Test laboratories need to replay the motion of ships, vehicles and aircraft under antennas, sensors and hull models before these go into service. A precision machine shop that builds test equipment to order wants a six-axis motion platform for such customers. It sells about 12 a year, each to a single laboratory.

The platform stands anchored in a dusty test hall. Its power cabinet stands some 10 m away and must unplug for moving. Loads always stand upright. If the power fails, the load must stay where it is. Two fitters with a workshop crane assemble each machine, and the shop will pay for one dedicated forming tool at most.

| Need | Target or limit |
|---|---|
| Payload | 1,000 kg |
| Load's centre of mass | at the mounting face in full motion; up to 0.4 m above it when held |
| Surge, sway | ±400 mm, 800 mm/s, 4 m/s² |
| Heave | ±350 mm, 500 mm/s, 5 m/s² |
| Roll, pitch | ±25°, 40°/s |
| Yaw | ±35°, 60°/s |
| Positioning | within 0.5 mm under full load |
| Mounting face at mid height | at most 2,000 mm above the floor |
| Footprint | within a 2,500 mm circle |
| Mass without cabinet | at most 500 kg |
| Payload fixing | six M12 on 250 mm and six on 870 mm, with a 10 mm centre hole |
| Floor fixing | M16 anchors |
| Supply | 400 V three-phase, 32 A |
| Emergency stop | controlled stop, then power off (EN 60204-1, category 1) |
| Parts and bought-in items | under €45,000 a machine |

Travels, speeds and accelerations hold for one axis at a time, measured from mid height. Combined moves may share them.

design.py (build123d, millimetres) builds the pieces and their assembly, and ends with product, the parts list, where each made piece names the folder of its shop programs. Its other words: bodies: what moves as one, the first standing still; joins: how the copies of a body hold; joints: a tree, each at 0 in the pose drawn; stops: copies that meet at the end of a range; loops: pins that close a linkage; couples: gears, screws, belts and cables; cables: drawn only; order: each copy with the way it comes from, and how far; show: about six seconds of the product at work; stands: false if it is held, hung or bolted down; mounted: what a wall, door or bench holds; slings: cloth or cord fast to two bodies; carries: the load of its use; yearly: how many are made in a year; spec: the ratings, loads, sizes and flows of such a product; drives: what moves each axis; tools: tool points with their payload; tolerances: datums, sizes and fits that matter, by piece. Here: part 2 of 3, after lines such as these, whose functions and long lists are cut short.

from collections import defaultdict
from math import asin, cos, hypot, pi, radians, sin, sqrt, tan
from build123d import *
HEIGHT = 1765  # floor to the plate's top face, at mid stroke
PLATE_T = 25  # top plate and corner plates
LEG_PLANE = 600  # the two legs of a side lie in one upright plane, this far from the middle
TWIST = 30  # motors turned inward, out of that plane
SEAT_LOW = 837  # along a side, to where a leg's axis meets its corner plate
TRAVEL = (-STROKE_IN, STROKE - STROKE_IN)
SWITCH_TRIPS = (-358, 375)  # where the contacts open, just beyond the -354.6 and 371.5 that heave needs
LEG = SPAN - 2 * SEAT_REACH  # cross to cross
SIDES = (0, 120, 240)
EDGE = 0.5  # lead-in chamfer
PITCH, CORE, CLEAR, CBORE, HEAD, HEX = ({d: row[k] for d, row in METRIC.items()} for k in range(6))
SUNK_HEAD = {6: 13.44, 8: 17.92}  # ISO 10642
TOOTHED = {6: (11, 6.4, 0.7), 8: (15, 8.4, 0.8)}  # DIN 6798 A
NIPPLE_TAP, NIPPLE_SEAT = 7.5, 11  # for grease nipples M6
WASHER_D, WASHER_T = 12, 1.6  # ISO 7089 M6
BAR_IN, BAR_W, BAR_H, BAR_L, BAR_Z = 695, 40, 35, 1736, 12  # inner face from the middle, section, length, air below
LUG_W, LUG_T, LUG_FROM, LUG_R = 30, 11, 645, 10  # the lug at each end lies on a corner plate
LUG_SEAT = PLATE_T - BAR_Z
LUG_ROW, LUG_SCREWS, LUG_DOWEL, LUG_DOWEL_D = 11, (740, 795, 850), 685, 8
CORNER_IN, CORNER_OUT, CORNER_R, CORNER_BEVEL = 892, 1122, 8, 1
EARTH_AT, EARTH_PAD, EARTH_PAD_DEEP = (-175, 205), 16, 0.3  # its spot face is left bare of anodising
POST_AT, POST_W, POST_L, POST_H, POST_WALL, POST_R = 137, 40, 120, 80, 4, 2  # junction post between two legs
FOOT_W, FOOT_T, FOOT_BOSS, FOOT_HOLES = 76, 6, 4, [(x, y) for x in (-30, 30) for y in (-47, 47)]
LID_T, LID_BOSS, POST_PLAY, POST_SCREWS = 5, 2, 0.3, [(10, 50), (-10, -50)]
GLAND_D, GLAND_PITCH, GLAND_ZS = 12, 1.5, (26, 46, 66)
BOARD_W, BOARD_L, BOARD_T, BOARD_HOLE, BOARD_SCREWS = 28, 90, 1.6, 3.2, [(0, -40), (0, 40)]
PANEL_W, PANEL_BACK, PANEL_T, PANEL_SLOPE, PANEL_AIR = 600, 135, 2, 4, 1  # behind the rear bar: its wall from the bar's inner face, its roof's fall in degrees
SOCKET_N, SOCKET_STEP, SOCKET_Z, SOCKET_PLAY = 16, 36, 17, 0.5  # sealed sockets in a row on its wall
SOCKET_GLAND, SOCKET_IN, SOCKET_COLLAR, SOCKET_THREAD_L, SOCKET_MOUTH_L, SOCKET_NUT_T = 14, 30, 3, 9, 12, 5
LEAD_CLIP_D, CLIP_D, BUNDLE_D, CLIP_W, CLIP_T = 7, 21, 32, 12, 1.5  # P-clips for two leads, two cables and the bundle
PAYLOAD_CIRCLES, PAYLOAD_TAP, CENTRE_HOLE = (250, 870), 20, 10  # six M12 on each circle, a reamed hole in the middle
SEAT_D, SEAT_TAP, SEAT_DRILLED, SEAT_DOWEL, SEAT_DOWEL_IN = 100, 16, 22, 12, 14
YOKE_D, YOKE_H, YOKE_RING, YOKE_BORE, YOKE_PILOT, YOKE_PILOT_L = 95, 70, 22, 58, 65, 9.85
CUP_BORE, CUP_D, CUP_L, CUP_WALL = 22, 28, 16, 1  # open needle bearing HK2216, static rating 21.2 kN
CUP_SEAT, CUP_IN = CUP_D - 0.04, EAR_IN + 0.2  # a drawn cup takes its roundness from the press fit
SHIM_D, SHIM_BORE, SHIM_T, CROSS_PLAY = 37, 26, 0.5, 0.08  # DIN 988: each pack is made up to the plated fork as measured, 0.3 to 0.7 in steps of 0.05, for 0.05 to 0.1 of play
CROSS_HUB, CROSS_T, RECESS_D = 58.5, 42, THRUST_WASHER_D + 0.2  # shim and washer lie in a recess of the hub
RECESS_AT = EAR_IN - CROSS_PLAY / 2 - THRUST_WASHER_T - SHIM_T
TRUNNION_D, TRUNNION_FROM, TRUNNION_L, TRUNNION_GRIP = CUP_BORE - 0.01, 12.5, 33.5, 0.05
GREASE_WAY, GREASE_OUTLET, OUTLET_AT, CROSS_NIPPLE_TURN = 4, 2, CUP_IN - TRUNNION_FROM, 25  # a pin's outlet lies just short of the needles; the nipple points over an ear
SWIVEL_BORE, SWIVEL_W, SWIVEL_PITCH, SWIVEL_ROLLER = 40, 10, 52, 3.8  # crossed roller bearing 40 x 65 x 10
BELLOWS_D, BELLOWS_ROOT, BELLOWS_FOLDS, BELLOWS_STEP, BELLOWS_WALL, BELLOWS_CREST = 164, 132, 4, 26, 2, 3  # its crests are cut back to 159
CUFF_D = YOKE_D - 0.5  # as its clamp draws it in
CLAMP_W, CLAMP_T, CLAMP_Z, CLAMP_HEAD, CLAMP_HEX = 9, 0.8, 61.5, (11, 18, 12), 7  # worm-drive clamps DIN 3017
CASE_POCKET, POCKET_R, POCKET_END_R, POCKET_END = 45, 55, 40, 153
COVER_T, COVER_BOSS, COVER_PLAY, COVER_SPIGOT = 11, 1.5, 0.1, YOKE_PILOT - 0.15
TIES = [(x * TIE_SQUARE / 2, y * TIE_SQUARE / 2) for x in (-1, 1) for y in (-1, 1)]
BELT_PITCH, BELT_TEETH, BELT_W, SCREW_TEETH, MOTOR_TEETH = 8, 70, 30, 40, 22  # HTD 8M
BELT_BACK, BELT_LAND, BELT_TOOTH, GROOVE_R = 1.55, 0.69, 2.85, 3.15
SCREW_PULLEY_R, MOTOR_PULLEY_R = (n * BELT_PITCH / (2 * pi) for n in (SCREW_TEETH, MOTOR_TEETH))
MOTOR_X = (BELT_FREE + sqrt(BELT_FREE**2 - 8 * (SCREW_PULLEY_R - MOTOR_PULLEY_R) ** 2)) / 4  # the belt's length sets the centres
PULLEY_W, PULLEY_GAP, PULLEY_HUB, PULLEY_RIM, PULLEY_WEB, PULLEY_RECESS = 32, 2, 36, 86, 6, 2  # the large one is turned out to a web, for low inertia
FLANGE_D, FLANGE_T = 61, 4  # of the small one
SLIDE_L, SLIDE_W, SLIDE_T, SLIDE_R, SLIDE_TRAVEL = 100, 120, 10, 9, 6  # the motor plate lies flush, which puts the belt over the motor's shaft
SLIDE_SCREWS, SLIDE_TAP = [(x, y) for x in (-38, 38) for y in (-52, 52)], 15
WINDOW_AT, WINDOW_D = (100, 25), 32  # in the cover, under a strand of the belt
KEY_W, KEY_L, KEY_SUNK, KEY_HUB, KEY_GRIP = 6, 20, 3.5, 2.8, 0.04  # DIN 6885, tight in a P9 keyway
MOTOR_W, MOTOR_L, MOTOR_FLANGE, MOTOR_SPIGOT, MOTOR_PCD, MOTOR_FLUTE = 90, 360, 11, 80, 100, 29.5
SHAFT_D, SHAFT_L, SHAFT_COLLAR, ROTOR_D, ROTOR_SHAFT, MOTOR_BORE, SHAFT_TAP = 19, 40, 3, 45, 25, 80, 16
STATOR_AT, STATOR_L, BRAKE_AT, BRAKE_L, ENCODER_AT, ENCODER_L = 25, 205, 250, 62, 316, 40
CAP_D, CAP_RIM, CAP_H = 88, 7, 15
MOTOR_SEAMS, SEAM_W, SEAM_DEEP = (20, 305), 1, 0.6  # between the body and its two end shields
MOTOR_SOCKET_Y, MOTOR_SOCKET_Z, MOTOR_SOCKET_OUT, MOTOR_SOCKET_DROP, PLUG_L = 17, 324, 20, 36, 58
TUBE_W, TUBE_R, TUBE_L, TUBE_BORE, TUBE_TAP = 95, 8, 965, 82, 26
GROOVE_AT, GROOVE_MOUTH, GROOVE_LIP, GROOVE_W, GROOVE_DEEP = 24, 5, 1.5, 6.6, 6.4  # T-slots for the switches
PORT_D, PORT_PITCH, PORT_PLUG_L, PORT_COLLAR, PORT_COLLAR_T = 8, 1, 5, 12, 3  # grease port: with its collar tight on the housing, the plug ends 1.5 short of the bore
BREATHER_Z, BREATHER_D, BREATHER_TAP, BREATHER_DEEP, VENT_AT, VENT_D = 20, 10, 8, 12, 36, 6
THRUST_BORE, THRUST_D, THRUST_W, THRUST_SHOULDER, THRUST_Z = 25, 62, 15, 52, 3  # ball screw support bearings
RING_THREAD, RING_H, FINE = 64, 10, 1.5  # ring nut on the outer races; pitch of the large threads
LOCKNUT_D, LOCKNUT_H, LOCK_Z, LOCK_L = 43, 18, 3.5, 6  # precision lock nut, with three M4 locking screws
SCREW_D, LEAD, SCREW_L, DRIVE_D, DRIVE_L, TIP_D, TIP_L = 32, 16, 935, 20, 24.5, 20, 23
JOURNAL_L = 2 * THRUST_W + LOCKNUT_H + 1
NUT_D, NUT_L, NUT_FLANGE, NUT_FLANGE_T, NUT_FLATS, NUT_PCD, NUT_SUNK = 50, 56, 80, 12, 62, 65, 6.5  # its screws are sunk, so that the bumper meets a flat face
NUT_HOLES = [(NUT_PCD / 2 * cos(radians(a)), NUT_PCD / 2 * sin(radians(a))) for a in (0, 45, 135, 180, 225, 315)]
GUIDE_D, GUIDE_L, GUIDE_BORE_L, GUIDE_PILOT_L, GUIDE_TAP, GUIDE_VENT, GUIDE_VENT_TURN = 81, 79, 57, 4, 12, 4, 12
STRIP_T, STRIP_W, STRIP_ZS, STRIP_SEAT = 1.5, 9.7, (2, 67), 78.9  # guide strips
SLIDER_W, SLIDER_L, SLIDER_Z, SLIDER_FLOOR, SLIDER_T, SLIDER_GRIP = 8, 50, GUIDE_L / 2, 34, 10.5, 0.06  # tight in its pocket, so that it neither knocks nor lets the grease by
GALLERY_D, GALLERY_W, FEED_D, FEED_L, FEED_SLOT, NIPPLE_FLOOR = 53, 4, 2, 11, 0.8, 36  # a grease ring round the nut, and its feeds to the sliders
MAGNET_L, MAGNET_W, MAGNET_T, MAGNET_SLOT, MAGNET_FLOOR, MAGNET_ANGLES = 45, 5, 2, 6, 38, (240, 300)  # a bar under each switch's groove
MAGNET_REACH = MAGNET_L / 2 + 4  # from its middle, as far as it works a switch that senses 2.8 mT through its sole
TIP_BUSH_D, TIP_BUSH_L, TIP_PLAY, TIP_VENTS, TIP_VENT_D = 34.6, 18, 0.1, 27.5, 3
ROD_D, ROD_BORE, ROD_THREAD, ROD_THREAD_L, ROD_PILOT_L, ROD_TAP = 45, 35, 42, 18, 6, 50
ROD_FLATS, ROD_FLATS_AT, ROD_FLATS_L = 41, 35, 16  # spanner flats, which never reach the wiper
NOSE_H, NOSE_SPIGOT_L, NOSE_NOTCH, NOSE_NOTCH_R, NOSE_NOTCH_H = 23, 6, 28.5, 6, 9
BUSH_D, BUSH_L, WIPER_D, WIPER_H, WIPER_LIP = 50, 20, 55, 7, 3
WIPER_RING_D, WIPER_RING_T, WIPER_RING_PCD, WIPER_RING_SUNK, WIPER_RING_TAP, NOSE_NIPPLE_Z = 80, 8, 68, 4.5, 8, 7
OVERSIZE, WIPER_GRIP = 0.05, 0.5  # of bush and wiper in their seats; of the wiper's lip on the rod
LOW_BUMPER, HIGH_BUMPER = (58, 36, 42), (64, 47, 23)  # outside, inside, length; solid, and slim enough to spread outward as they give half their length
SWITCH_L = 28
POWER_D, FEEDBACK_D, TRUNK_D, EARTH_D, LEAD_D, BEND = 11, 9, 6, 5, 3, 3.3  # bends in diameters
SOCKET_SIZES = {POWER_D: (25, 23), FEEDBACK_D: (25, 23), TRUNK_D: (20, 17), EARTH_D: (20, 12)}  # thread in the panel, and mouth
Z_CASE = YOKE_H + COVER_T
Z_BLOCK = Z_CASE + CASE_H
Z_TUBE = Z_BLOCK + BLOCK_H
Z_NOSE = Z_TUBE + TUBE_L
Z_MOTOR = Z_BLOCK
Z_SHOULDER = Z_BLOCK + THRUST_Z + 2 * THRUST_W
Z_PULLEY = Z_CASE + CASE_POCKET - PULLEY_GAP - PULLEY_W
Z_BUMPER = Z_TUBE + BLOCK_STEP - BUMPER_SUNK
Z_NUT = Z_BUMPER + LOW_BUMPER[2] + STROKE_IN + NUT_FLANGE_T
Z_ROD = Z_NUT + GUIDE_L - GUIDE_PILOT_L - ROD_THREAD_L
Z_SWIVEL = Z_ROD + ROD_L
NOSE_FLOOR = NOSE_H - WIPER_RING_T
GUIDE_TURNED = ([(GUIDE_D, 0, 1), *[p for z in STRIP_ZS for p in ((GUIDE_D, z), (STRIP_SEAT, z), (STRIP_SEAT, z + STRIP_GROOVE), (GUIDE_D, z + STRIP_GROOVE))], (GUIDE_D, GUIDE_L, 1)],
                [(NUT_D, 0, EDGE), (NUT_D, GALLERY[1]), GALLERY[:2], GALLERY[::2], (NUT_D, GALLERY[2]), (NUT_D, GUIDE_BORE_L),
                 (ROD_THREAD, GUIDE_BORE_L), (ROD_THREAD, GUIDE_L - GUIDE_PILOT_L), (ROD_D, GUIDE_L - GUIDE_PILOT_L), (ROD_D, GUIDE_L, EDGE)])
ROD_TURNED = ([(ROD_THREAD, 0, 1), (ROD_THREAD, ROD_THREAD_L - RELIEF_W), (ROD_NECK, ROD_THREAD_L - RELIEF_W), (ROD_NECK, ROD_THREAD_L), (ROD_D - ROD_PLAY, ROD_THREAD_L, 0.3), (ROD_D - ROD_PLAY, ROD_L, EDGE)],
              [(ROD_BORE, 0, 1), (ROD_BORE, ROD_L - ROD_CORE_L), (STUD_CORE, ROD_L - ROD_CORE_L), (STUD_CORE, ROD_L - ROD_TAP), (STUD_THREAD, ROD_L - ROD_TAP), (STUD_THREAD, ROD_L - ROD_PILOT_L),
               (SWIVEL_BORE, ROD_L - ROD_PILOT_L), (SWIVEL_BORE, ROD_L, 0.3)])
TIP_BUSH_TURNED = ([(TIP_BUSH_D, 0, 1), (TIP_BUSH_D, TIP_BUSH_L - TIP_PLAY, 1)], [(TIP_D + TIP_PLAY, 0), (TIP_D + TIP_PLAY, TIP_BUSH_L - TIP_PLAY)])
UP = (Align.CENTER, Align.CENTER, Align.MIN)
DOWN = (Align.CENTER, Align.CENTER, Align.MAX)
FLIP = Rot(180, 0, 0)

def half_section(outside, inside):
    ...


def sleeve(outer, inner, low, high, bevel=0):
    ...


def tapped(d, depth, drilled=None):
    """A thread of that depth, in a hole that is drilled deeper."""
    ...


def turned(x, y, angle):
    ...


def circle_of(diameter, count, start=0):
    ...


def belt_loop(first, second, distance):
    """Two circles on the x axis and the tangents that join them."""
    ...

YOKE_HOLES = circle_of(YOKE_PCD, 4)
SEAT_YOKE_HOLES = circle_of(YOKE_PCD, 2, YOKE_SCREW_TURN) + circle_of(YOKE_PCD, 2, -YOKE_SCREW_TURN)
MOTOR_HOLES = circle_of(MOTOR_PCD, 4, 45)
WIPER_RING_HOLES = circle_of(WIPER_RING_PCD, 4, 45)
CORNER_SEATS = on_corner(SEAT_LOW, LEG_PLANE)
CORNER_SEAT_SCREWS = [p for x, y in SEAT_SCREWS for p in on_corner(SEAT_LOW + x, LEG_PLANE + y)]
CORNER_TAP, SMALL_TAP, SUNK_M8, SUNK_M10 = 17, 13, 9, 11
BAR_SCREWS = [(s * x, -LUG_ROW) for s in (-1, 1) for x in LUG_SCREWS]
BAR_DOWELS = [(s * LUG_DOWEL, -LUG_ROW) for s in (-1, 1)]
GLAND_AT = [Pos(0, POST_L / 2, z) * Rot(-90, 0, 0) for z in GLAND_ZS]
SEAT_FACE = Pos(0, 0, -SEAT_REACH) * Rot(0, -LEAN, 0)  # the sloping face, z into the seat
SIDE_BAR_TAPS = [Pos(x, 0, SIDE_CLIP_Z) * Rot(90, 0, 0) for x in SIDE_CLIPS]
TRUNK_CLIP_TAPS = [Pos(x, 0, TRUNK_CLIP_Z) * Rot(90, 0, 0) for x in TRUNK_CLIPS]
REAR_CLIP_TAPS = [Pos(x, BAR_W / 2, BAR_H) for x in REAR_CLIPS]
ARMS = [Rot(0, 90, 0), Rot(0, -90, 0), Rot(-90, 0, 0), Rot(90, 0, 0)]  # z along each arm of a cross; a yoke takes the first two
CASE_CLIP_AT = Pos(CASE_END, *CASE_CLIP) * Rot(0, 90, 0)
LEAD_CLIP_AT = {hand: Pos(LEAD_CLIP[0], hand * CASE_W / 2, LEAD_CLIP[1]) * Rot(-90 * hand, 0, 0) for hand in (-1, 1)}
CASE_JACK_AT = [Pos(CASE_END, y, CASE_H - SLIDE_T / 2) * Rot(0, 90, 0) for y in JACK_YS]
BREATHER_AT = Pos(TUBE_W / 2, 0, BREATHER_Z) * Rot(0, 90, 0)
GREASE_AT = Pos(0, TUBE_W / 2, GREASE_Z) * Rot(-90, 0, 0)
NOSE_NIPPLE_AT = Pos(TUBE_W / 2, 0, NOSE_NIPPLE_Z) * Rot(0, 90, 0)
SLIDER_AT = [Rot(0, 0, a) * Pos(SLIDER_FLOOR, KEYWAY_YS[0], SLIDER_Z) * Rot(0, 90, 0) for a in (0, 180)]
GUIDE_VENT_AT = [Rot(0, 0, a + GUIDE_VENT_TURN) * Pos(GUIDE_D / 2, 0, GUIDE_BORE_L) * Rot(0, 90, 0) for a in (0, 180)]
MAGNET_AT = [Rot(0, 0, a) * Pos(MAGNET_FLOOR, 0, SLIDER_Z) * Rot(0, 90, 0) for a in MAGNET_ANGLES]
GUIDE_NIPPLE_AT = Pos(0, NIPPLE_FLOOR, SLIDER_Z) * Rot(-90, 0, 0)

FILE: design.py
def make_nut_guide():  # the rod is screwed in against its shoulder, with thread locker
    with BuildPart() as guide:
        revolve(half_section(*GUIDE_TURNED), Axis.Z)
        with Locations(*[Pos(x, y) * FLIP for x, y in NUT_HOLES]):
            tapped(6, GUIDE_TAP)
        with BuildSketch(*SLIDER_AT):
            SlotOverall(SLIDER_L, SLIDER_W)
        extrude(amount=SLIDER_T, mode=Mode.SUBTRACT)
        with Locations(*SLIDER_AT):
            Hole(FEED_D / 2, FEED_L)
        with Locations(GUIDE_NIPPLE_AT):  # one nipple feeds the nut and both sliders
            Cylinder(NIPPLE_SEAT / 2, SLIDER_T, align=UP, mode=Mode.SUBTRACT)
            Hole(6 / 2, NIPPLE_FLOOR - NUT_D / 2)
        with BuildSketch(*MAGNET_AT):
            SlotCenterToCenter(MAGNET_L, MAGNET_SLOT)
        extrude(amount=SLIDER_T, mode=Mode.SUBTRACT)
        with Locations(*GUIDE_VENT_AT):  # the air in the rod escapes into the empty keyways
            Hole(GUIDE_VENT / 2, (GUIDE_D - ROD_BORE) / 2)
    return guide.part


# One slider on each side keeps the nut from turning, with 0.44 of play across its keyway and 0.5 at its tip. The extrusion takes 0.3 of that at worst, and the play
# costs 0.03 of stroke. Either bears the whole torque, greased: 1 MPa at mid height, 7 MPa at the drive's limit. The plate's weight keeps it on one flank.
def make_slider():
    with BuildPart() as slider:
        with BuildSketch():
            SlotOverall(SLIDER_L + SLIDER_GRIP, SLIDER_W + SLIDER_GRIP)
        extrude(amount=SLIDER_T)
        chamfer(slider.edges().group_by(Axis.Z)[-1], EDGE)
        with Locations((0, 0, SLIDER_T)):  # leads the grease to both flanks
            Hole(FEED_D / 2)
            Box(FEED_D + 1, 2 * SLIDER_W, FEED_SLOT, align=DOWN, mode=Mode.SUBTRACT)
    return slider.part


def make_rod():
    with BuildPart() as rod:
        revolve(half_section(*ROD_TURNED), Axis.Z)
        with Locations((0, 0, ROD_FLATS_AT)), PolarLocations(ROD_FLATS / 2, 2):
            Box(ROD_D, ROD_D, ROD_FLATS_L, align=(Align.MIN, Align.CENTER, Align.CENTER), mode=Mode.SUBTRACT)
    return rod.part


def make_tip_bush():  # steadies the screw's free end inside the rod
    with BuildPart() as bush:
        revolve(half_section(*TIP_BUSH_TURNED), Axis.Z)
        with Locations(*circle_of(TIP_VENTS, 3)):
            Hole(TIP_VENT_D / 2)
    return bush.part


# ---------------------------------------------------------------- bought pieces: fasteners
def hexagon(across, z=0):
    with BuildSketch(Plane.XY.offset(z)) as sketch:
        RegularPolygon(across / 2, 6, major_radius=False)
    return sketch.sketch


def make_cap_screw(d, length):
    with BuildPart() as screw:
        revolve(half_section([(d, -length, min(0.12 * d, 0.6)), (d, 0), (HEAD[d], 0), (HEAD[d], d, d / 10)], [(0, -length), (0, d)]), Axis.Z)
        extrude(hexagon(HEX[d], d), -0.55 * d, mode=Mode.SUBTRACT)
    return screw.part


def make_washer_screw():  # the washer bridges a slot
    with BuildPart() as screw:
        Cylinder(WASHER_D / 2, WASHER_T, align=UP)
        with Locations((0, 0, WASHER_T)):
            add(make_cap_screw(6, 20))
    return screw.part


def make_sunk_screw(d, length):
    with BuildPart() as screw:
        revolve(half_section([(d, -length, d / 10), (d, (d - SUNK_HEAD[d]) / 2), (SUNK_HEAD[d], 0)], [(0, -length), (0, 0)]), Axis.Z)
        extrude(hexagon(HEX[d] - 1), -0.44 * d, mode=Mode.SUBTRACT)
    return screw.part


def make_set_screw(d, length):
    with BuildPart() as screw:
        revolve(half_section([(d, -length, 0.6), (d, 0)], [(0, -length), (0, 0)]), Axis.Z)
        extrude(hexagon(d / 2), -0.39 * length, mode=Mode.SUBTRACT)
    return screw.part


def make_toothed_washer(d):  # drawn pressed flat
    outer, inner, thick = TOOTHED[d]
    with BuildPart() as washer:
        with BuildSketch():
            Circle(outer / 2)
            Circle(inner / 2, mode=Mode.SUBTRACT)
            with PolarLocations(outer / 2, 12):
                Rectangle((outer - inner) / 2, thick, mode=Mode.SUBTRACT)
        extrude(amount=thick)
    return washer.part


def make_pin(d, length, bevel):
    with BuildPart() as pin:
        Cylinder(d / 2, length, align=UP)
        chamfer(pin.edges().filter_by(GeomType.CIRCLE), bevel)
    return pin.part


def make_ring(outer, inner, height, bevel=0):
    with BuildPart() as ring:
        revolve(sleeve(outer, inner, 0, height, bevel), Axis.Z)
    return ring.part


def make_key():
    with BuildPart() as key:
        with BuildSketch():
            SlotOverall(KEY_L, KEY_W)
        extrude(amount=KEY_W)
        chamfer(key.edges().group_by(Axis.Z)[0] + key.edges().group_by(Axis.Z)[-1], 0.3)
    return key.part


CIRCLIP_GROOVE, CIRCLIP_T = 19, 1.2  # DIN 471 for a shaft of 20


def make_circlip():
    with BuildPart() as ring:
        with BuildSketch():
            with Locations((0, 0.5)):
                Circle(CIRCLIP_GROOVE / 2 + 2.1)
            with Locations((0, -CIRCLIP_GROOVE / 2 - 1)):
                RectangleRounded(11.6, 4, 1)
                Rectangle(3.6, 8, mode=Mode.SUBTRACT)
            Circle(CIRCLIP_GROOVE / 2, mode=Mode.SUBTRACT)
        extrude(amount=CIRCLIP_T)
    return ring.part


LOCK_AT = [Rot(0, 0, a) * Pos(THRUST_BORE / 2 + LOCK_L, 0, LOCK_Z) * Rot(0, 90, 0) for a in SIDES]


def make_lock_nut():  # the brass pads under its locking screws are left out
    with BuildPart() as nut:
        revolve(half_section([(LOCKNUT_D, 0, EDGE), (LOCKNUT_D, LOCKNUT_H, 2.5)], [(THRUST_BORE, 0), (THRUST_BORE, LOCKNUT_H)]), Axis.Z)
        with PolarLocations(LOCKNUT_D / 2, 3, 60):
            Box(4, 5, LOCKNUT_H, align=UP, mode=Mode.SUBTRACT)
        with Locations(*LOCK_AT):
            Hole(4 / 2, LOCK_L + 1)
    return nut.part


# ---------------------------------------------------------------- bought pieces: bearings and seals
def make_needle_cup():  # the row of needles is drawn as a ring
    lip, needles, end = CUP_BORE + 0.8, CUP_BORE + 0.02, CUP_IN + CUP_L
    with BuildPart() as cup:
        revolve(half_section([(CUP_D, CUP_IN, EDGE), (CUP_D, end, EDGE)],
                             [(lip, CUP_IN), (lip, CUP_IN + CUP_WALL), (needles, CUP_IN + CUP_WALL), (needles, end - CUP_WALL), (lip, end - CUP_WALL), (lip, end)]), Axis.Z)
    return cup.part


def races(pitch, roller, width, gap):
    """The seam between two rings, with the row of rollers or balls as a ridge."""
    return [(pitch + gap, 0), (pitch + gap, (width - roller) / 2), (pitch + gap + roller, width / 2), (pitch + gap, (width + roller) / 2), (pitch + gap, width)]


def make_swivel_outer_ring():
    with BuildPart() as ring:
        revolve(half_section([(YOKE_PILOT, 0, EDGE), (YOKE_PILOT, SWIVEL_W, EDGE)], races(SWIVEL_PITCH, sqrt(2) * SWIVEL_ROLLER, SWIVEL_W, 0.05)), Axis.Z)
    return ring.part


def make_swivel_inner_ring():
    with BuildPart() as ring:
        revolve(half_section(races(SWIVEL_PITCH, sqrt(2) * SWIVEL_ROLLER, SWIVEL_W, -0.05), [(SWIVEL_BORE, 0, EDGE), (SWIVEL_BORE, SWIVEL_W, EDGE)]), Axis.Z)
    return ring.part


THRUST_PITCH, THRUST_BALL = (THRUST_BORE + THRUST_D) / 2, 8


def make_thrust_outer_ring():
    with BuildPart() as ring:
        revolve(half_section([(THRUST_D, 0, EDGE), (THRUST_D, THRUST_W, EDGE)], races(THRUST_PITCH, THRUST_BALL, THRUST_W, 0.05)), Axis.Z)
    return ring.part


def make_thrust_inner_ring():
    with BuildPart() as ring:
        revolve(half_section(races(THRUST_PITCH, THRUST_BALL, THRUST_W, -0.05), [(THRUST_BORE, 0), (THRUST_BORE, THRUST_W)]), Axis.Z)
    return ring.part


def make_rod_bush():
    with BuildPart() as bush:
        revolve(sleeve(BUSH_D + OVERSIZE, ROD_D, 0, BUSH_L, EDGE), Axis.Z)
        with Locations(Pos(0, 0, NOSE_SPIGOT_L) * NOSE_NIPPLE_AT):  # oil hole
            Hole(GREASE_WAY / 2, TUBE_W / 2)
    return bush.part


def make_wiper():
    top = WIPER_H + WIPER_LIP
    with BuildPart() as wiper:
        revolve(half_section([(WIPER_D + OVERSIZE, 0, EDGE), (WIPER_D + OVERSIZE, WIPER_H), (ROD_D + 6, WIPER_H), (ROD_D + 1.5, top)],
                             [(ROD_D + 2, 0), (ROD_D + 2, WIPER_H), (ROD_D - WIPER_GRIP, top - 1), (ROD_D - WIPER_GRIP, top)]), Axis.Z)
    return wiper.part


def make_guide_strip():
    with BuildPart() as strip:
        revolve(sleeve(STRIP_SEAT + 2 * STRIP_T, STRIP_SEAT, 0, STRIP_W), Axis.Z)
        with Locations(Rot(0, 0, -90)):  # its ends lie away from the grease port
            Box(GUIDE_D, 2, STRIP_W, align=(Align.MIN, Align.CENTER, Align.MIN), mode=Mode.SUBTRACT)
    return strip.part


# A worm-drive clamp holds each cuff. For greasing, the one on the leg's side is slackened and its cuff pushed back 50, past the nipple.
def make_bellows():  # drawn in one with its clamps
    neck, end = BELLOWS_FOLDS * BELLOWS_STEP / 2, YOKE_H - EDGE
    across = BELLOWS_WALL * hypot(BELLOWS_D - BELLOWS_ROOT, BELLOWS_STEP) / BELLOWS_STEP  # the wall of a fold, measured radially
    folds = [((BELLOWS_D if k % 2 else BELLOWS_ROOT) / 2, k * BELLOWS_STEP / 2 - neck) for k in range(1, 2 * BELLOWS_FOLDS)]
    band = [(SEAT_D / 2 + out, CLAMP_Z + s * CLAMP_W / 2) for out, s in ((0, 1), (CLAMP_T, 1), (CLAMP_T, -1), (0, -1))]
    cuff = [(CUFF_D / 2, end), (SEAT_D / 2, end), *band, (SEAT_D / 2, neck + 1)]
    inside = [(CUFF_D / 2, -neck), *[(r - across, z) for r, z in folds], (CUFF_D / 2, neck)]
    heads = [Pos((SEAT_D + CLAMP_HEAD[0]) / 2 - EDGE, 0, s * CLAMP_Z) for s in (-1, 1)]
    with BuildPart() as bellows:
        with BuildSketch(Plane.XZ) as wall:
            Polygon(*[(r, -z) for r, z in cuff], *folds, *cuff[::-1], *inside[::-1], align=None)
            outer, inner = wall.vertices().group_by(Axis.X)[:-3:-1]
            chamfer(outer, BELLOWS_CREST)
            chamfer(inner, BELLOWS_CREST / 2)
        revolve(axis=Axis.Z)
        with Locations(*heads):
            Box(*CLAMP_HEAD)
        with BuildSketch(*[head * Rot(90, 0, 0) for head in heads]):
            RegularPolygon(CLAMP_HEX / 2, 6, major_radius=False)
        extrude(amount=CLAMP_HEAD[1] / 2 + CLAMP_HEX)
    return bellows.part


def make_breather():
    with BuildPart() as breather:
        revolve(half_section([(BREATHER_D, -6, 0.6), (BREATHER_D, 0), (13, 0), (13, 8), (9, 20)], [(0, -6), (0, 20)]), Axis.Z)
        extrude(hexagon(14), 5)
        with Locations((0, 0, 14)):
            Hole(5 / 2, 20)
    return breather.part


def make_grease_nipple():  # DIN 71412 C, M6; its head points along x
    with BuildPart() as nipple:
        revolve(half_section([(6, -5.5, 0.6), (6, 0)], [(0, -5.5), (0, 0)]), Axis.Z)
        extrude(hexagon(9).rotate(Axis.Z, 30), 12.5)
        head = half_section([(6, 0), (6, 4.5), (4.9, 5.9), (4.9, 7.3), (6.5, 8.3), (6.5, 9.4), (3.2, 12)], [(0, 0), (0, 12)])
        revolve(head.moved(Pos(0, 0, 8) * Rot(0, 90, 0)), Axis((0, 0, 8), (1, 0, 0)))
        with Locations((0, 0, -5.5)):
            Cylinder(1.25, 13.5, align=UP, mode=Mode.SUBTRACT)
    return nipple.part


def make_funnel_nipple():  # DIN 3405 A, M6, for a needle nozzle
    with BuildPart() as nipple:
        revolve(half_section([(6, -5.5, 0.6), (6, 0)], [(0, -5.5), (0, 0)]), Axis.Z)
        extrude(hexagon(7), 3)
        with Locations((0, 0, 3)):
            CounterSinkHole(1, 2.8, 8.5, 120)
    return nipple.part


def make_grease_plug():  # the O-ring under its collar is left out
    with BuildPart() as plug:
        revolve(half_section([(PORT_D, -PORT_PLUG_L, 0.6), (PORT_D, 0), (PORT_COLLAR, 0), (PORT_COLLAR, PORT_COLLAR_T, EDGE)], [(0, -PORT_PLUG_L), (0, PORT_COLLAR_T)]), Axis.Z)
        extrude(hexagon(4, PORT_COLLAR_T), -3.5, mode=Mode.SUBTRACT)
    return plug.part


def make_magnet():
    with BuildPart() as magnet:
        Box(MAGNET_L, MAGNET_W, MAGNET_T, align=UP)
    return magnet.part


def make_window_plug():
    with BuildPart() as plug:
        revolve(half_section([(WINDOW_D, -10, 1), (WINDOW_D, 0), (WINDOW_D + 5, 0), (WINDOW_D + 5, 4, 1)], [(WINDOW_D - 6, -10), (WINDOW_D - 6, -2), (0, -2), (0, 4)]), Axis.Z)
        extrude(hexagon(10, 4), -4, mode=Mode.SUBTRACT)
    return plug.part


# ---------------------------------------------------------------- bought pieces: drive
def keyway_at(diameter, z):
    return Pos(diameter / 2 - KEY_SUNK, 0, z) * Rot(0, 90, 0)


SCREW_KEY = keyway_at(DRIVE_D, -JOURNAL_L - DRIVE_L / 2)
MOTOR_KEY = keyway_at(SHAFT_D, -(SHAFT_L + SHAFT_COLLAR) / 2)


def make_ball_screw():  # the ball thread is drawn at its major diameter
    end, tip = -JOURNAL_L - DRIVE_L, SCREW_L + TIP_BUSH_L
    with BuildPart() as screw:
        revolve(half_section([(DRIVE_D, end, EDGE), (DRIVE_D, -JOURNAL_L), (THRUST_BORE, -JOURNAL_L, 1), (THRUST_BORE, 0), (SCREW_D, 0, EDGE), (SCREW_D, SCREW_L, 1.5), (TIP_D, SCREW_L), (TIP_D, tip),
                              (CIRCLIP_GROOVE, tip), (CIRCLIP_GROOVE, tip + CIRCLIP_T + 0.1), (TIP_D, tip + CIRCLIP_T + 0.1), (TIP_D, SCREW_L + TIP_L, EDGE)], [(0, end), (0, SCREW_L + TIP_L)]), Axis.Z)
        with BuildSketch(SCREW_KEY):
            SlotOverall(KEY_L, KEY_W - KEY_GRIP)
        extrude(amount=KEY_W, mode=Mode.SUBTRACT)
        with Locations(Pos(0, 0, end) * FLIP):
            tapped(8, PAYLOAD_TAP)
    return screw.part


def make_ball_nut():
    with BuildPart() as nut:
        Cylinder(NUT_FLANGE / 2, NUT_FLANGE_T, align=DOWN)
        Box(NUT_FLANGE, NUT_FLATS, NUT_FLANGE_T, align=DOWN, mode=Mode.INTERSECT)
        Cylinder((NUT_D - 0.02) / 2, NUT_L, align=UP)
        chamfer(nut.edges().group_by(Axis.Z)[-1], 0.8)
        Hole(SCREW_D / 2 + 0.05)
        with Locations(*[Pos(x, y, -NUT_FLANGE_T) * FLIP for x, y in NUT_HOLES]):
            CounterBoreHole(CLEAR[6] / 2, CBORE[6] / 2, NUT_SUNK, NUT_FLANGE_T)
        with Locations(GUIDE_NIPPLE_AT):  # oil hole
            Hole(GREASE_WAY / 2, NIPPLE_FLOOR)
    return nut.part


def pulley_teeth(radius, count):
    with BuildSketch() as teeth:
        Circle(radius - BELT_LAND - 0.05)
        with PolarLocations(radius - BELT_LAND - 0.4, count):
            Circle(GROOVE_R, mode=Mode.SUBTRACT)
    return teeth.sketch


def keyed_bore(diameter):
    with BuildSketch() as bore:
        Circle(diameter / 2)
        Rectangle(diameter / 2 + KEY_HUB, KEY_W, align=(Align.MIN, Align.CENTER))
    return bore.sketch


def make_screw_pulley():
    shoulder = Z_SHOULDER - JOURNAL_L - Z_PULLEY
    with BuildPart() as pulley:
        extrude(pulley_teeth(SCREW_PULLEY_R, SCREW_TEETH), PULLEY_W)
        Hole(PULLEY_RIM / 2)
        revolve(sleeve(PULLEY_RIM, 0, (PULLEY_W - PULLEY_WEB) / 2, (PULLEY_W + PULLEY_WEB) / 2), Axis.Z)
        revolve(sleeve(PULLEY_HUB, 0, PULLEY_RECESS, shoulder), Axis.Z)
        extrude(keyed_bore(DRIVE_D), PULLEY_W, mode=Mode.SUBTRACT)
    return pulley.part


def make_motor_pulley():
    length = Z_MOTOR - SHAFT_COLLAR - Z_PULLEY
    with BuildPart() as pulley:
        extrude(pulley_teeth(MOTOR_PULLEY_R, MOTOR_TEETH), PULLEY_W)
        with Locations((0, 0, PULLEY_W)):
            Cylinder(FLANGE_D / 2, 1.5, align=UP)
        Cylinder(PULLEY_HUB / 2, length, align=UP)
        extrude(keyed_bore(SHAFT_D), length, mode=Mode.SUBTRACT)
    return pulley.part


def belt_tooth(s):
    """The middle of the tooth that lies s along the belt from the far side of the screw pulley."""
    lean = asin((SCREW_PULLEY_R - MOTOR_PULLEY_R) / MOTOR_X)
    wrap, run, sunk = SCREW_PULLEY_R * (pi / 2 + lean), MOTOR_X * cos(lean), BELT_LAND + 0.35
    if s < wrap:
        return turned(SCREW_PULLEY_R - sunk, 0, 180 - s / SCREW_PULLEY_R * 180 / pi)
    if s < wrap + run:
        return turned(s - wrap, SCREW_PULLEY_R - sunk, -lean * 180 / pi)
    x, y = turned(MOTOR_PULLEY_R - sunk, 0, (BELT_TEETH * BELT_PITCH / 2 - s) / MOTOR_PULLEY_R * 180 / pi)
    return MOTOR_X + x, y


def make_belt():
    upper = [belt_tooth(k * BELT_PITCH) for k in range(BELT_TEETH // 2 + 1)]
    back = belt_loop(SCREW_PULLEY_R + BELT_BACK, MOTOR_PULLEY_R + BELT_BACK, MOTOR_X)
    land = belt_loop(SCREW_PULLEY_R - BELT_LAND, MOTOR_PULLEY_R - BELT_LAND, MOTOR_X)
    with BuildPart() as belt:
        with BuildSketch():
            add(back)
            add(land, mode=Mode.SUBTRACT)
            with Locations(*upper, *[(x, -y) for x, y in upper[1:-1]]):
                Circle(BELT_TOOTH - 0.3)
        extrude(amount=BELT_W)
    return belt.part


def make_motor_case():
    with BuildPart() as case:
        with BuildSketch():
            RectangleRounded(MOTOR_W, MOTOR_W, 5)
        extrude(amount=MOTOR_L)
        with BuildSketch(Plane.XY.offset(MOTOR_FLANGE)):  # the corners are fluted for the screws
            with PolarLocations(0, 4), Locations((MOTOR_FLUTE, MOTOR_FLUTE)):
                RectangleRounded(MOTOR_W / 2, MOTOR_W / 2, 5.5, align=(Align.MIN, Align.MIN))
        extrude(amount=MOTOR_L, mode=Mode.SUBTRACT)
        with BuildSketch(*[Plane.XY.offset(z) for z in MOTOR_SEAMS]):
            Rectangle(MOTOR_W + 2, MOTOR_W + 2)
            Rectangle(MOTOR_W - 2 * SEAM_DEEP, MOTOR_W - 2 * SEAM_DEEP, mode=Mode.SUBTRACT)
        extrude(amount=SEAM_W, mode=Mode.SUBTRACT)
        Cylinder((MOTOR_SPIGOT - 0.02) / 2, SHAFT_COLLAR, align=DOWN)
        with Locations(*MOTOR_HOLES):
            Hole(7 / 2)
        Hole(ROTOR_SHAFT / 2 + 0.03)
        revolve(sleeve(MOTOR_BORE, 0, STATOR_AT - 5, STATOR_AT + STATOR_L + 5), Axis.Z, mode=Mode.SUBTRACT)
        revolve(sleeve(MOTOR_BORE, 0, BRAKE_AT, MOTOR_L), Axis.Z, mode=Mode.SUBTRACT)
    return case.part


def make_motor_stator():  # twelve wound teeth
    with BuildPart() as stator:
        Cylinder(MOTOR_BORE / 2, STATOR_L, align=UP)
        Hole(ROTOR_D / 2 + 0.5)
        with PolarLocations(ROTOR_D / 2 + 5, 12):
            Box(12, 2, STATOR_L, align=UP, mode=Mode.SUBTRACT)
    return stator.part


def make_motor_rotor():
    low, high, top = STATOR_AT - 4.95, STATOR_AT + STATOR_L + 4.95, ENCODER_AT + ENCODER_L / 2
    with BuildPart() as rotor:
        revolve(half_section([(SHAFT_D, -SHAFT_L, EDGE), (SHAFT_D, -SHAFT_COLLAR), (ROTOR_SHAFT, -SHAFT_COLLAR), (ROTOR_SHAFT, low), (ROTOR_SHAFT + 6, low), (ROTOR_SHAFT + 6, STATOR_AT + 10), (ROTOR_D, STATOR_AT + 10),
                              (ROTOR_D, high - 15), (ROTOR_SHAFT + 6, high - 15), (ROTOR_SHAFT + 6, high), (ROTOR_SHAFT, high), (ROTOR_SHAFT, BRAKE_AT + BRAKE_L), (10, BRAKE_AT + BRAKE_L), (10, top)],
                             [(0, -SHAFT_L), (0, top)]), Axis.Z)
        with BuildSketch(MOTOR_KEY):
            SlotOverall(KEY_L, KEY_W - KEY_GRIP)
        extrude(amount=KEY_W, mode=Mode.SUBTRACT)
        with Locations(Pos(0, 0, -SHAFT_L) * FLIP):
            tapped(6, SHAFT_TAP)
    return rotor.part

def make_motor_brake():  # two discs, spring-applied, released by 24 V
    with BuildPart() as brake:
        revolve(half_section([(MOTOR_BORE, 0), (MOTOR_BORE, 5), (MOTOR_BORE - 14, 5), (MOTOR_BORE - 14, 22), (MOTOR_BORE - 2, 22), (MOTOR_BORE - 2, BRAKE_L, 1)],
                             [(ROTOR_SHAFT + 0.2, 0), (ROTOR_SHAFT + 0.2, BRAKE_L)]), Axis.Z)
    return brake.part


def make_motor_encoder():  # multi-turn absolute
    with BuildPart() as encoder:
        revolve(half_section([(MOTOR_BORE, 0), (MOTOR_BORE, 3), (58, 3), (58, ENCODER_L, 2)], [(10.1, 0), (10.1, ENCODER_L / 2 + 1), (0, ENCODER_L / 2 + 1), (0, ENCODER_L)]), Axis.Z)
    return encoder.part


def make_motor_cap():
    with BuildPart() as cap:
        with BuildSketch(Plane.XZ):
            with BuildLine():
                Polyline((0, CAP_H), (0, 0), (CAP_D / 2, 0), (CAP_D / 2, CAP_RIM))
                TangentArc((0, CAP_H), (CAP_D / 2, CAP_RIM), tangent=(1, 0))
            make_face()
        revolve(axis=Axis.Z)
    return cap.part


# ---------------------------------------------------------------- bought pieces: electrics
def make_motor_socket():  # M23, angled; it stands on the motor's side with its mouth toward the flange
    with BuildPart() as socket:
        with BuildSketch(Plane.YZ):
            RectangleRounded(25, 25, 3)
        extrude(amount=4)
        with BuildSketch(Plane.YZ):
            Circle(10.5)
        extrude(amount=MOTOR_SOCKET_OUT)
        barrel = half_section([(23, -MOTOR_SOCKET_DROP, 0.6), (23, 12 - MOTOR_SOCKET_DROP), (25, 12 - MOTOR_SOCKET_DROP), (25, 13, 2)], [(0, -MOTOR_SOCKET_DROP), (0, 13)])
        revolve(barrel.moved(Pos(MOTOR_SOCKET_OUT, 0)), Axis((MOTOR_SOCKET_OUT, 0, 0), (0, 0, 1)))
    return socket.part


def make_plug(cable):  # M23, keyed; its ring screws on the socket
    with BuildPart() as plug:
        revolve(half_section([(19, -PLUG_L + 10, 2), (19, -36), (23, -36), (23, -8), (26, -8, 1), (26, 10, 1)],
                             [(cable, -PLUG_L + 10), (cable, -36), (0, -36), (0, 0), (23, 0), (23, 10)]), Axis.Z)
    return plug.part


def make_cable_socket(cable):  # a closed shell with its own gland, fitted on the bench; it goes into the panel from inside, as far as its collar
    size, mouth = SOCKET_SIZES[cable]
    end = SOCKET_THREAD_L + SOCKET_MOUTH_L
    with BuildPart() as socket:
        revolve(half_section([(cable + 6, -SOCKET_IN, 1), (cable + 6, SOCKET_GLAND - SOCKET_IN), (size, SOCKET_GLAND - SOCKET_IN, 1), (size, -SOCKET_COLLAR), (size + 5, -SOCKET_COLLAR), (size + 5, 0),
                              (size, 0), (size, SOCKET_THREAD_L, 0.8), (mouth, SOCKET_THREAD_L), (mouth, end, 0.6)],
                             [(0, -SOCKET_IN), (0, SOCKET_THREAD_L), (mouth - 4, SOCKET_THREAD_L), (mouth - 4, end)]), Axis.Z)
        extrude(hexagon(cable + 7, 3 - SOCKET_IN), SOCKET_GLAND - 5)
        with Locations((0, 0, -SOCKET_IN)):
            Cylinder(cable / 2, SOCKET_GLAND, align=UP, mode=Mode.SUBTRACT)
    return socket.part


def make_socket_nut(size):  # slotted in its face, for a tubular key
    with BuildPart() as nut:
        revolve(sleeve(size + 6, size, 0, SOCKET_NUT_T, EDGE), Axis.Z)
        with Locations((0, 0, SOCKET_NUT_T)):
            Box(2 * size, 3, 1.5, align=DOWN, mode=Mode.SUBTRACT)
    return nut.part


def make_limit_switch():  # drops into its groove from above; the cam that locks it under the lips is left out
    with BuildPart() as switch:
        Box(GROOVE_MOUTH - 0.1, GROOVE_DEEP - 0.2, SWITCH_L, align=(Align.CENTER, Align.MAX, Align.CENTER))
    return switch.part


def make_gland():
    with BuildPart() as gland:
        revolve(half_section([(GLAND_D, -8), (GLAND_D, 5.5), (16.8, 5.5), (16.8, 16), (15.9, 17.1), (GLAND_D, 22)], [(0, -8), (0, 22)]), Axis.Z)
        extrude(hexagon(15), 3.5)
        Hole(6.5 / 2)
    return gland.part


def clip_middle(bundle):
    """Where a P-clip's bundle lies from its screw."""
    return Vector(-bundle / 2 - CLIP_T - 5.5, 0, bundle / 2 + CLIP_T)


def make_clip(bundle):
    middle = clip_middle(bundle)
    with BuildPart() as clip:
        with BuildSketch(Plane.XZ):
            with Locations((middle.X, 0)):
                Rectangle(5.5 - middle.X, CLIP_T, align=(Align.MIN, Align.MIN))
            with Locations((middle.X, middle.Z + 0.01)):
                Circle(bundle / 2 + CLIP_T)
                Circle(bundle / 2, mode=Mode.SUBTRACT)
        extrude(amount=CLIP_W / 2, both=True)
        Hole(CLEAR[5] / 2)
    return clip.part


def make_earth_tag():
    with BuildPart() as tag:
        with BuildSketch():
            Circle(6)
            Rectangle(14, 5, align=(Align.MIN, Align.CENTER))
            Circle(3.2, mode=Mode.SUBTRACT)
        extrude(amount=1)
        with BuildSketch(Plane.YZ.offset(12)), Locations((0, 3.4)):
            Circle(3.3)
        extrude(amount=14)
    return tag.part


# ---------------------------------------------------------------- where each copy stands, what carries it, and the order of work
places, bodies = defaultdict(list), defaultdict(list, base=[])
joins, joints, loops, couples, drives, stops, slings, order = [], [], [], [], [], [], [], []
X, Y, Z = Vector(1, 0, 0), Vector(0, 1, 0), Vector(0, 0, 1)


def copies(piece, body, *spots):
    names = []
    for spot in spots:
        places[piece].append(spot)
        names.append(f"{piece}-{len(places[piece])}")
    bodies[body] += names
    return names


def copy(piece, body, spot):
    return copies(piece, body, spot)[0]


def point(frame, *where):
    return (frame * Pos(*where)).position


def way(frame, direction):
    return point(frame, direction) - frame.position


def put(names, frame=None, direction=Z, travel=0):
    step = {"put": [names] if isinstance(names, str) else names}
    return step if frame is None else {**step, "from": way(frame, direction), "travel": travel}


def group(name, *steps):
    order.append({"group": name, "steps": list(steps)})
    return "@" + name


def screws(size, body, frame, points, room=60):
    """Screws whose heads lie on the frame's x-y plane, and the step that drives them."""
    return put(copies("Screw " + size, body, *[frame * Pos(x, y) for x, y in points]), frame, Z, int(size.split("x")[1]) + room)


def screws_from_aside(size, body, frame, points):
    """Where something stands far above them, they come in from the side before they are driven."""
    return [{"put": [copy("Screw " + size, body, frame * Pos(x, y))], "path": [way(frame, (int(size.split("x")[1]) + 20) * Z), way(frame, 5 * Vector(x, y))]} for x, y in points]


def pin(piece, body, frame, host, travel=40):
    name = copy(piece, body, frame)
    joins.append([name, host, "press"])
    return put(name, frame, Z, travel)


def cups(frame, body, yoke, middle, cross):
    """Through each ear of a yoke a pin is pressed into the cross, and then a needle cup into the ear."""
    steps = []
    for arm in ARMS[:2]:
        at = frame * arm
        steps += [pin("Cross pin", middle, at * Pos(0, 0, TRUNNION_FROM), cross), pin("Needle cup", body, at, yoke, 25)]
    return steps


def cross_unit(frame, body):
    """The cross with its nipple; shims and thrust washers stick in its recesses by their grease until the pins go in."""
    cross, spots = copy("Cross", body, frame), [frame * arm * Pos(0, 0, RECESS_AT) for arm in ARMS]
    rings = [put(copy(piece, body, spot * Pos(0, 0, z)), spot, Z, 10) for spot in spots for piece, z in (("Shim", 0), ("Thrust washer", SHIM_T))]
    nipple = copy("Grease nipple", body, frame * Pos(0, 0, CROSS_T / 2) * Rot(0, 0, CROSS_NIPPLE_TURN))
    return cross, group(cross.lower().replace("-", " "), put(cross), *rings, put(nipple, frame, Z, 15))


def end_joint(frame, fixed, middle, leg_side):
    """Seat, two yokes, cross and bellows; the frame's z points from the seat into the leg."""
    other = frame * Rot(0, 0, 90) * FLIP
    first, second = copy("Seat yoke", fixed, frame), copy("Yoke", leg_side, other)
    (cross, unit), bellows = cross_unit(frame, middle), copy("Bellows", leg_side if fixed == "plate" else fixed, frame)
    joins.extend([[bellows, first, "clamp"], [bellows, second, "clamp"]])
    slings.append([bellows, fixed, leg_side])  # a rubber bellows that folds but never comes taut or stops the joint
    return [put(copy("Joint seat", fixed, frame)), put(first, frame, Z, 30), screws("M8x35", fixed, frame * Pos(0, 0, YOKE_RING - YOKE_H), SEAT_YOKE_HOLES),
            put(unit, frame, Z, 50), *cups(frame, fixed, first, middle, cross), put(second, frame, Z, 60), *cups(other, leg_side, second, middle, cross), put(bellows, frame, Z, 150)]


def hinge(name, on, moves, frame, axis, z=0):
    joints.append({"name": name, "type": "hinge", "on": on, "moves": moves, "at": point(frame, 0, 0, z), "axis": way(frame, axis)})


def motor_unit(n, leg):
    """Servomotor with its pulley, on the plate that tightens the belt."""
    case, rotor, at = f"cylinder {n}", f"rotor {n}", leg * Pos(MOTOR_X, 0, Z_MOTOR)
    parts = [copy("Motor " + part, case, at * Pos(0, 0, z)) for part, z in (("case", 0), ("stator", STATOR_AT), ("brake", BRAKE_AT), ("encoder", ENCODER_AT), ("cap", MOTOR_L))]
    parts += copies("Motor socket", case, *[at * Pos(MOTOR_W / 2, y, MOTOR_SOCKET_Z) for y in (-MOTOR_SOCKET_Y, MOTOR_SOCKET_Y)])
    shaft, key, wheel = copy("Motor rotor", rotor, at), copy("Key", rotor, at * MOTOR_KEY), leg * Pos(MOTOR_X, 0, Z_PULLEY)
    joins.append([key, shaft, "press"])
    hinge(f"motor {n}", case, rotor, at, Z)
    drives.append({"joint": f"leg {n}", "by": [parts[1], shaft], "rated": int(THRUST_PER_NM * MOTOR_RATED), "peak": int(THRUST_PER_NM * DRIVE_LIMIT), "speed": LEG_SPEED, "brake": True})
    return group(f"motor {n}", put([*parts, shaft]), put(key, at, X, 20), put(copy("Motor pulley", rotor, wheel), at, -Z, 50),
                 put(copy("Motor plate", case, at * Pos(0, 0, -SLIDE_T)), at, -Z, 70), screws("M6x20", case, at * Pos(0, 0, MOTOR_FLANGE), MOTOR_HOLES))


def cylinder(n, leg):
    """Ball screw, rod, housing, belt drive and swivel of one leg, built on the bench."""
    case, spindle, rod, swivel = f"cylinder {n}", f"screw {n}", f"rod {n}", f"swivel {n}"
    at = lambda z, x=0, y=0: leg * Pos(x, y, z)

    block, low = copy("Bearing block", case, at(Z_BLOCK)), copy("Lower bumper", case, at(Z_BUMPER))
    pair = [[copy("Thrust bearing outer ring", case, at(z)), copy("Thrust bearing inner ring", spindle, at(z))] for z in (Z_SHOULDER - THRUST_W, Z_SHOULDER - 2 * THRUST_W)]
    bearings = group(f"bearing block {n}", put(block), *[put(rings, leg, -Z, 50) for rings in pair], put(copy("Bearing ring", case, at(Z_BLOCK + THRUST_Z - RING_H)), leg, -Z, 20),
                     put(low, leg, Z, 20), put(copy("Breather", case, at(Z_BLOCK) * BREATHER_AT), leg, X, 20))

    guide = copy("Nut guide", rod, at(Z_NUT))
    sliders, magnets = (copies(piece, rod, *[at(Z_NUT) * spot for spot in spots]) for piece, spots in (("Slider", SLIDER_AT), ("Magnet", MAGNET_AT)))
    carriage = group(f"nut guide {n}", put(guide), *[put(name, leg * spot, Z, 20) for name, spot in zip(sliders + magnets, SLIDER_AT + MAGNET_AT)],
                     put(copy("Funnel nipple", rod, at(Z_NUT) * GUIDE_NIPPLE_AT), leg, Y, 20),
                     {**put(copies("Guide strip", rod, *[at(Z_NUT + z + 0.15) for z in STRIP_ZS])), "in_place": "wound"})

    nose, high = copy("Nose cap", case, at(Z_NOSE)), copy("Upper bumper", case, at(Z_NOSE - NOSE_SPIGOT_L - HIGH_BUMPER[2]))
    bush, wiper = copy("Rod bush", case, at(Z_NOSE - NOSE_SPIGOT_L)), copy("Wiper", case, at(Z_NOSE + NOSE_H - WIPER_H))
    ring = copy("Wiper ring", case, at(Z_NOSE + NOSE_FLOOR))
    head = group(f"nose {n}", put(nose), put(bush, leg, -Z, 40), put(ring, leg, Z, 20), screws("M4x10", case, at(Z_NOSE + NOSE_H - WIPER_RING_SUNK), WIPER_RING_HOLES), put(wiper, leg, Z, 20),
                 put(copy("Funnel nipple", case, at(Z_NOSE) * NOSE_NIPPLE_AT), leg, X, 20), put(high, leg, -Z, 20))

    tube = copy("Housing", case, at(Z_TUBE))
    switches = copies("Limit switch", case, *[at(z, x, GROOVE_DEEP - TUBE_W / 2) for x, z in SWITCHES])
    barrel = group(f"housing {n}", put(tube), put(switches, leg, -Y, 20), put(copy("Grease plug", case, at(Z_TUBE) * GREASE_AT), leg, Y, 20))

    screw, nut = copy("Ball screw", spindle, at(Z_SHOULDER)), copy("Ball nut", rod, at(Z_NUT))
    key, pulley, belt = copy("Key", spindle, at(Z_SHOULDER) * SCREW_KEY), copy("Screw pulley", spindle, at(Z_PULLEY)), copy("Belt", case, at(Z_PULLEY + (PULLEY_W - BELT_W) / 2))
    circlip = copy("Circlip", spindle, at(Z_SHOULDER + SCREW_L + TIP_BUSH_L + 0.05))
    joins.extend([[low, block, "glue"], [high, nose, "glue"], [bush, nose, "press"], [wiper, ring, "press"], [key, screw, "press"], [circlip, screw, "snap"],
                  *[[slider, guide, "press"] for slider in sliders], *[[magnet, guide, "glue"] for magnet in magnets], *[[switch, tube, "clamp"] for switch in switches]])
    hinge(f"screw {n}", case, spindle, leg, Z, Z_SHOULDER - THRUST_W)
    # One leg can run from bumper to bumper, as when its switches are set, only after the other five have gone to mid stroke: with them 200 off, a belt case
    # would meet the floor. In work, pose() bounds the six strokes together, and all six stop when one strays from its course.
    joints.append({"name": f"leg {n}", "type": "slide", "on": case, "moves": rod, "at": point(leg, 0, 0, Z_NOSE), "axis": way(leg, Z), "range": list(TRAVEL),
                   "after": {f"leg {k}": 0 for k in range(1, 7) if k != n}})
    stops.extend([{"joint": f"leg {n}", "at": TRAVEL[0], "between": [nut, low]}, {"joint": f"leg {n}", "at": TRAVEL[1], "between": [guide, high]}])
    hinge(swivel, rod, swivel, leg, Z, Z_SWIVEL + SWIVEL_W / 2)  # the leg's one freedom to spin; in line with the rod, its bearing takes thrust and no tilting moment
    motor = motor_unit(n, leg)
    couples.extend([{"follows": f"screw {n}", "drive": f"leg {n}", "ratio": -360 / LEAD, "between": [screw, nut], "unit": True},
                    {"follows": f"motor {n}", "drive": f"screw {n}", "between": [f"Motor pulley-{n}", pulley], "belt": belt}])
    socket = at(Z_MOTOR + MOTOR_SOCKET_Z - MOTOR_SOCKET_DROP, MOTOR_X + MOTOR_W / 2 + MOTOR_SOCKET_OUT)
    clips = {"Cable clip": at(Z_CASE) * CASE_CLIP_AT * Rot(0, 0, 90), "Lead clip": at(Z_CASE) * LEAD_CLIP_AT[HANDS[n - 1][1]]}
    lock_nut, wheel = at(Z_BLOCK + THRUST_Z - LOCKNUT_H), at(Z_PULLEY, MOTOR_X)
    return group(
        f"cylinder {n}", put([screw, nut]), put(carriage, leg, Z, 540), screws("M6x16", rod, at(Z_NUT - NUT_FLANGE_T + NUT_SUNK) * FLIP, NUT_HOLES),
        put(copy("Tip bush", spindle, at(Z_SHOULDER + SCREW_L + 0.05)), leg, Z, 30), put(circlip, leg, Z, 15), put(copy("Rod", rod, at(Z_ROD)), leg, Z, 480), put(head, leg, Z, 520),
        put(copy("Swivel cover", swivel, FEET[n - 1] * Pos(0, 0, Z_SWIVEL)), leg, Z, 30), put([copy("Swivel bearing outer ring", swivel, at(Z_SWIVEL)), copy("Swivel bearing inner ring", rod, at(Z_SWIVEL))], leg, Z, 30),
        put(copy("Swivel stud", rod, at(Z_SWIVEL)), leg, Z, 70),  # while a spanner can still hold the rod's flats
        put(barrel, leg, -Z, 1060), *screws_from_aside("M8x35", case, at(Z_NOSE + NOSE_H - NOSE_NOTCH_H), TIES),
        put(bearings, leg, -Z, 130), put(copy("Lock nut", spindle, lock_nut), leg, -Z, 50), *[put(copy("Lock screw", spindle, lock_nut * spot), lock_nut * spot, Z, 40) for spot in LOCK_AT],
        put(copy("Belt case", case, at(Z_CASE)), leg, -Z, 60), put(copies("Sunk screw M8x70", case, *[at(Z_CASE + CASE_POCKET, x, y) * FLIP for x, y in TIES]), leg, -Z, 130),
        put(key, leg, X, 10), put(pulley, leg, -Z, 50), put(copy("Pulley washer", spindle, at(Z_PULLEY + PULLEY_RECESS - 2)), leg, -Z, 30),
        screws("M8x20", spindle, at(Z_PULLEY + PULLEY_RECESS - 2) * FLIP, [(0, 0)]),  # both pulleys' screws with thread locker; the keys carry the torque
        put(motor, leg, Z, 80), put(belt, leg, -Z, 50), put(copy("Pulley flange", f"rotor {n}", wheel), leg, -Z, 20),
        put(copy("Sunk screw M6x20", f"rotor {n}", wheel * Pos(0, 0, -FLANGE_T) * FLIP), leg, -Z, 60),
        put(copies("Jack screw", case, *[at(Z_CASE) * spot for spot in CASE_JACK_AT]), leg, X, 60),
        put(copies("Washer screw", case, *[at(Z_MOTOR, MOTOR_X + x, y) for x, y in SLIDE_SCREWS]), leg, Z, 80),
        put([copy("Power plug", case, socket * Pos(0, -MOTOR_SOCKET_Y)), copy("Feedback plug", case, socket * Pos(0, MOTOR_SOCKET_Y))], leg, -Z, 30),
        *[step for piece, spot in clips.items() for step in clip_on(piece, spot, case)])


def post(frame):
    """The junction post of a corner, with its board."""
    foot, board, top = copy("Post foot", "base", frame), frame * Pos(0, 0, FOOT_T + FOOT_BOSS), frame * Pos(0, 0, FOOT_T + POST_H)
    return [put(foot, frame, Z, 20), screws("M6x16", "base", frame * Pos(0, 0, FOOT_T), FOOT_HOLES),
            put(copy("Switch board", "base", board), frame, Z, 20), screws("M3x8", "base", board * Pos(0, 0, BOARD_T), BOARD_SCREWS),
            put(copy("Post tube", "base", frame * Pos(0, 0, FOOT_T)), frame, Z, 30),
            put(copies("Cable gland", "base", *[frame * Pos(0, 0, FOOT_T) * spot for spot in GLAND_AT]), frame, Y, 20),
            put(copy("Post lid", "base", top), frame, Z, 20), screws("M5x90", "base", top * Pos(0, 0, LID_T), POST_SCREWS)]


def earth_point(tag):
    washer = copy("Toothed washer M6", "base", tag * Pos(0, 0, -TOOTHED[6][2]))
    return [put(washer, tag, Z, 20), put(copy("Earth tag", "base", tag), tag, Z, 20), screws("M6x12", "base", tag * Pos(0, 0, 1), [(0, 0)])]


def bar_screws(frame):
    """Three at each end; under the innermost a toothed washer bites through the anodising and bonds the bar to the bare thread of its corner plate."""
    bonded = [(x, y) for x, y in BAR_SCREWS if abs(x) == LUG_SCREWS[0]]
    return [put(copies("Toothed washer M8", "base", *[frame * Pos(x, y) for x, y in bonded]), frame, Z, 20),
            screws("M8x25", "base", frame * Pos(0, 0, TOOTHED[8][2]), bonded), screws("M8x25", "base", frame, [p for p in BAR_SCREWS if p not in bonded])]


def clip_on(piece, frame, body="base"):
    return [put(copy(piece, body, frame), frame, Z, 20), screws("M5x12", body, frame * Pos(0, 0, CLIP_T), [(0, 0)])]


MOTOR_RATED, DRIVE_LIMIT, EFFICIENCY, LEG_SPEED, PAYLOAD = 8, 24, 0.85, 600, 1000  # N m, N m, belt and screw, mm/s at 4,090 rpm, kg
THRUST_PER_NM = EFFICIENCY * SCREW_TEETH / MOTOR_TEETH * 2000 * pi / LEAD  # 4.85 kN rated, 14.6 kN at the drive's limit
# With the rated load a leg carries 2.1 kN at mid height, 4.4 kN at the end of a travel, and 8.6 kN when it also speeds up there: a fifth of its needle cups' static rating.
# With the load's centre 0.5 m above the plate it carries 6.7 kN in the worst pose allowed. The motor holds that with 9.4 N m, for minutes; the brake holds 14.3 kN.
# Surge or sway at full travel and speed, without a pause, asks 4.2 kN rms, the drive's own inertia included.
# Rotor, pulleys and screw add 750 kg to a leg, which then has 180 J at full speed. The brake, 30 ms late, stops it in 37 mm down and 26 mm up, short of the bumpers at 38 and 29.
# A leg that meets a bumper unbraked brings its load's weight too: at worst 180 J + 6.3 kN x 20 mm = 306 J below, and 180 J + 2.3 kN x 11.5 mm = 206 J above.
# At those strokes the rings fill 67 and 77% of the room round screw and rod, and no metal meets.
# The magnets' poles face outward, so the switches sense through their soles; the kind that senses along its groove would close again over a magnet's middle.
# A magnet holds its switch open for 53 mm, further than a leg can stand or be driven into a bumper. So a leg past a switch can only be driven back.
SWITCHES = [(-s * GROOVE_AT, Z_NUT + SLIDER_Z + trip + s * MAGNET_REACH) for s, trip in zip((-1, 1), SWITCH_TRIPS)]  # each in a groove of its own, and set there to its trip
WORLD, TOP = Location(), Pos(0, 0, HEIGHT)
HANDS = [(side, hand) for side in SIDES for hand in (-1, 1)]  # legs 1 and 2 at the rear, 3 and 6 in front
FEET = [Rot(0, 0, side) * Pos(hand * SEAT_LOW, LEG_PLANE, PLATE_T) * Rot(0, 0, 90 + 90 * hand) * SEAT_FACE.inverse() for side, hand in HANDS]
LEGS = [foot * Rot(0, 0, hand * TWIST) for foot, (side, hand) in zip(FEET, HANDS)]
HEADS = [foot * Pos(0, 0, LEG) * Rot(0, 180, 0) for foot in FEET]
CORNERS = [Rot(0, 0, side) * Pos(0, -CORNER_OUT) for side in SIDES]
CORNER_OF = [(SIDES.index(side) + (1 if hand > 0 else 2)) % 3 for side, hand in HANDS]
POSTS = [corner * Pos(0, POST_AT, PLATE_T) for corner in CORNERS]
BARS = [Rot(0, 0, side) * Pos(0, BAR_IN, BAR_Z) for side in SIDES]
HOOD = Pos(0, BAR_IN, BAR_Z + BAR_H)
EARTH_TAG = CORNERS[2] * Pos(*EARTH_AT, PLATE_T - EARTH_PAD_DEEP + TOOTHED[6][2]) * Rot(0, 0, 120)
SIDE_CLIP_AT = [[bar * spot * Rot(0, 0, 90) for spot in SIDE_BAR_TAPS] for bar in BARS[1:]]
REAR_CLIP_AT = {hand: BARS[0] * spot * Rot(0, 0, 90 + 120 * hand) for hand, spot in zip((-1, 1), REAR_CLIP_TAPS)}  # in line with the cables' lanes
TRUNK_CLIP_AT = [BARS[0] * spot * Rot(0, 0, 90) for spot in TRUNK_CLIP_TAPS]
SOCKET_NAMES = {POWER_D: "Power socket", FEEDBACK_D: "Feedback socket", TRUNK_D: "Switch socket", EARTH_D: "Earth socket"}


def socket_at(x):
    return Pos(x, BAR_IN + PANEL_BACK, SOCKET_Z) * Rot(-90, 0, 0)


lower, cylinders, upper = [], [], []
for n, (foot, leg, head, (side, hand)) in enumerate(zip(FEET, LEGS, HEADS, HANDS), 1):
    case, cover = f"cylinder {n}", leg * Pos(0, 0, YOKE_H)
    lower.append(group(f"lower joint {n}", *end_joint(foot, "base", f"lower cross {n}", case), put(copy("Belt cover", case, cover), leg, Z, 20),
                       put(copies("Sunk screw M8x25", case, *[foot * Pos(x, y, Z_CASE + COVER_BOSS) for x, y in YOKE_HOLES]), leg, Z, 60),
                       put(copy("Window plug", case, cover * Pos(WINDOW_AT) * FLIP), leg, -Z, 14)))
    # The crosses' hinges are passive and have no range of their own: the six strokes set them. The yokes would meet at 66 degrees.
    hinge(f"lower sway {n}", "base", f"lower cross {n}", foot, X)
    hinge(f"lower lean {n}", f"lower cross {n}", case, foot, Y)
    cross, swivel = f"upper cross {n}", f"swivel {n}"
    cylinders.append(cylinder(n, leg))
    upper.append(group(f"upper joint {n}", *end_joint(head, "plate", cross, swivel)))
    hinge(f"upper lean {n}", swivel, cross, head, Y)
    if n == 1:
        hinge("upper sway 1", cross, "plate", head, X)
    else:  # the two cups of the plate's yoke close the loop
        loops += [{"between": [cross, "plate"], "at": point(head, s * (CUP_IN + CUP_L / 2), 0, 0), "axis": way(head, X)} for s in (-1, 1)]

corner_plates = copies("Corner plate", "base", *CORNERS)
corners = [group(f"corner {k + 1}", put(plate), *post(POSTS[k]), *(earth_point(EARTH_TAG) if k == 2 else []), *[pin("Seat dowel", "base", corner * Pos(x, y, PLATE_T - 18), plate) for x, y in CORNER_SEATS],
                 *[put(joint, WORLD, Z, 20) for joint, c in zip(lower, CORNER_OF) if c == k], screws("M8x30", "base", corner * Pos(0, 0, SUNK_M8) * FLIP, [(x, -y) for x, y in CORNER_SEAT_SCREWS]))
           for k, (corner, plate) in enumerate(zip(CORNERS, corner_plates))]
order += [put(corners[0]), *[put(corner, WORLD, Z, 100) for corner in corners[1:]]]
for frame, piece in zip(BARS, ("Rear bar", "Side bar", "Side bar")):
    bar = copy(piece, "base", frame)
    order += [put(bar, frame, Y, 80), *[pin("Bar dowel", "base", frame * Pos(x, y, LUG_SEAT + LUG_T - 24), bar) for x, y in BAR_DOWELS], *bar_screws(frame * Pos(0, 0, LUG_SEAT + LUG_T))]
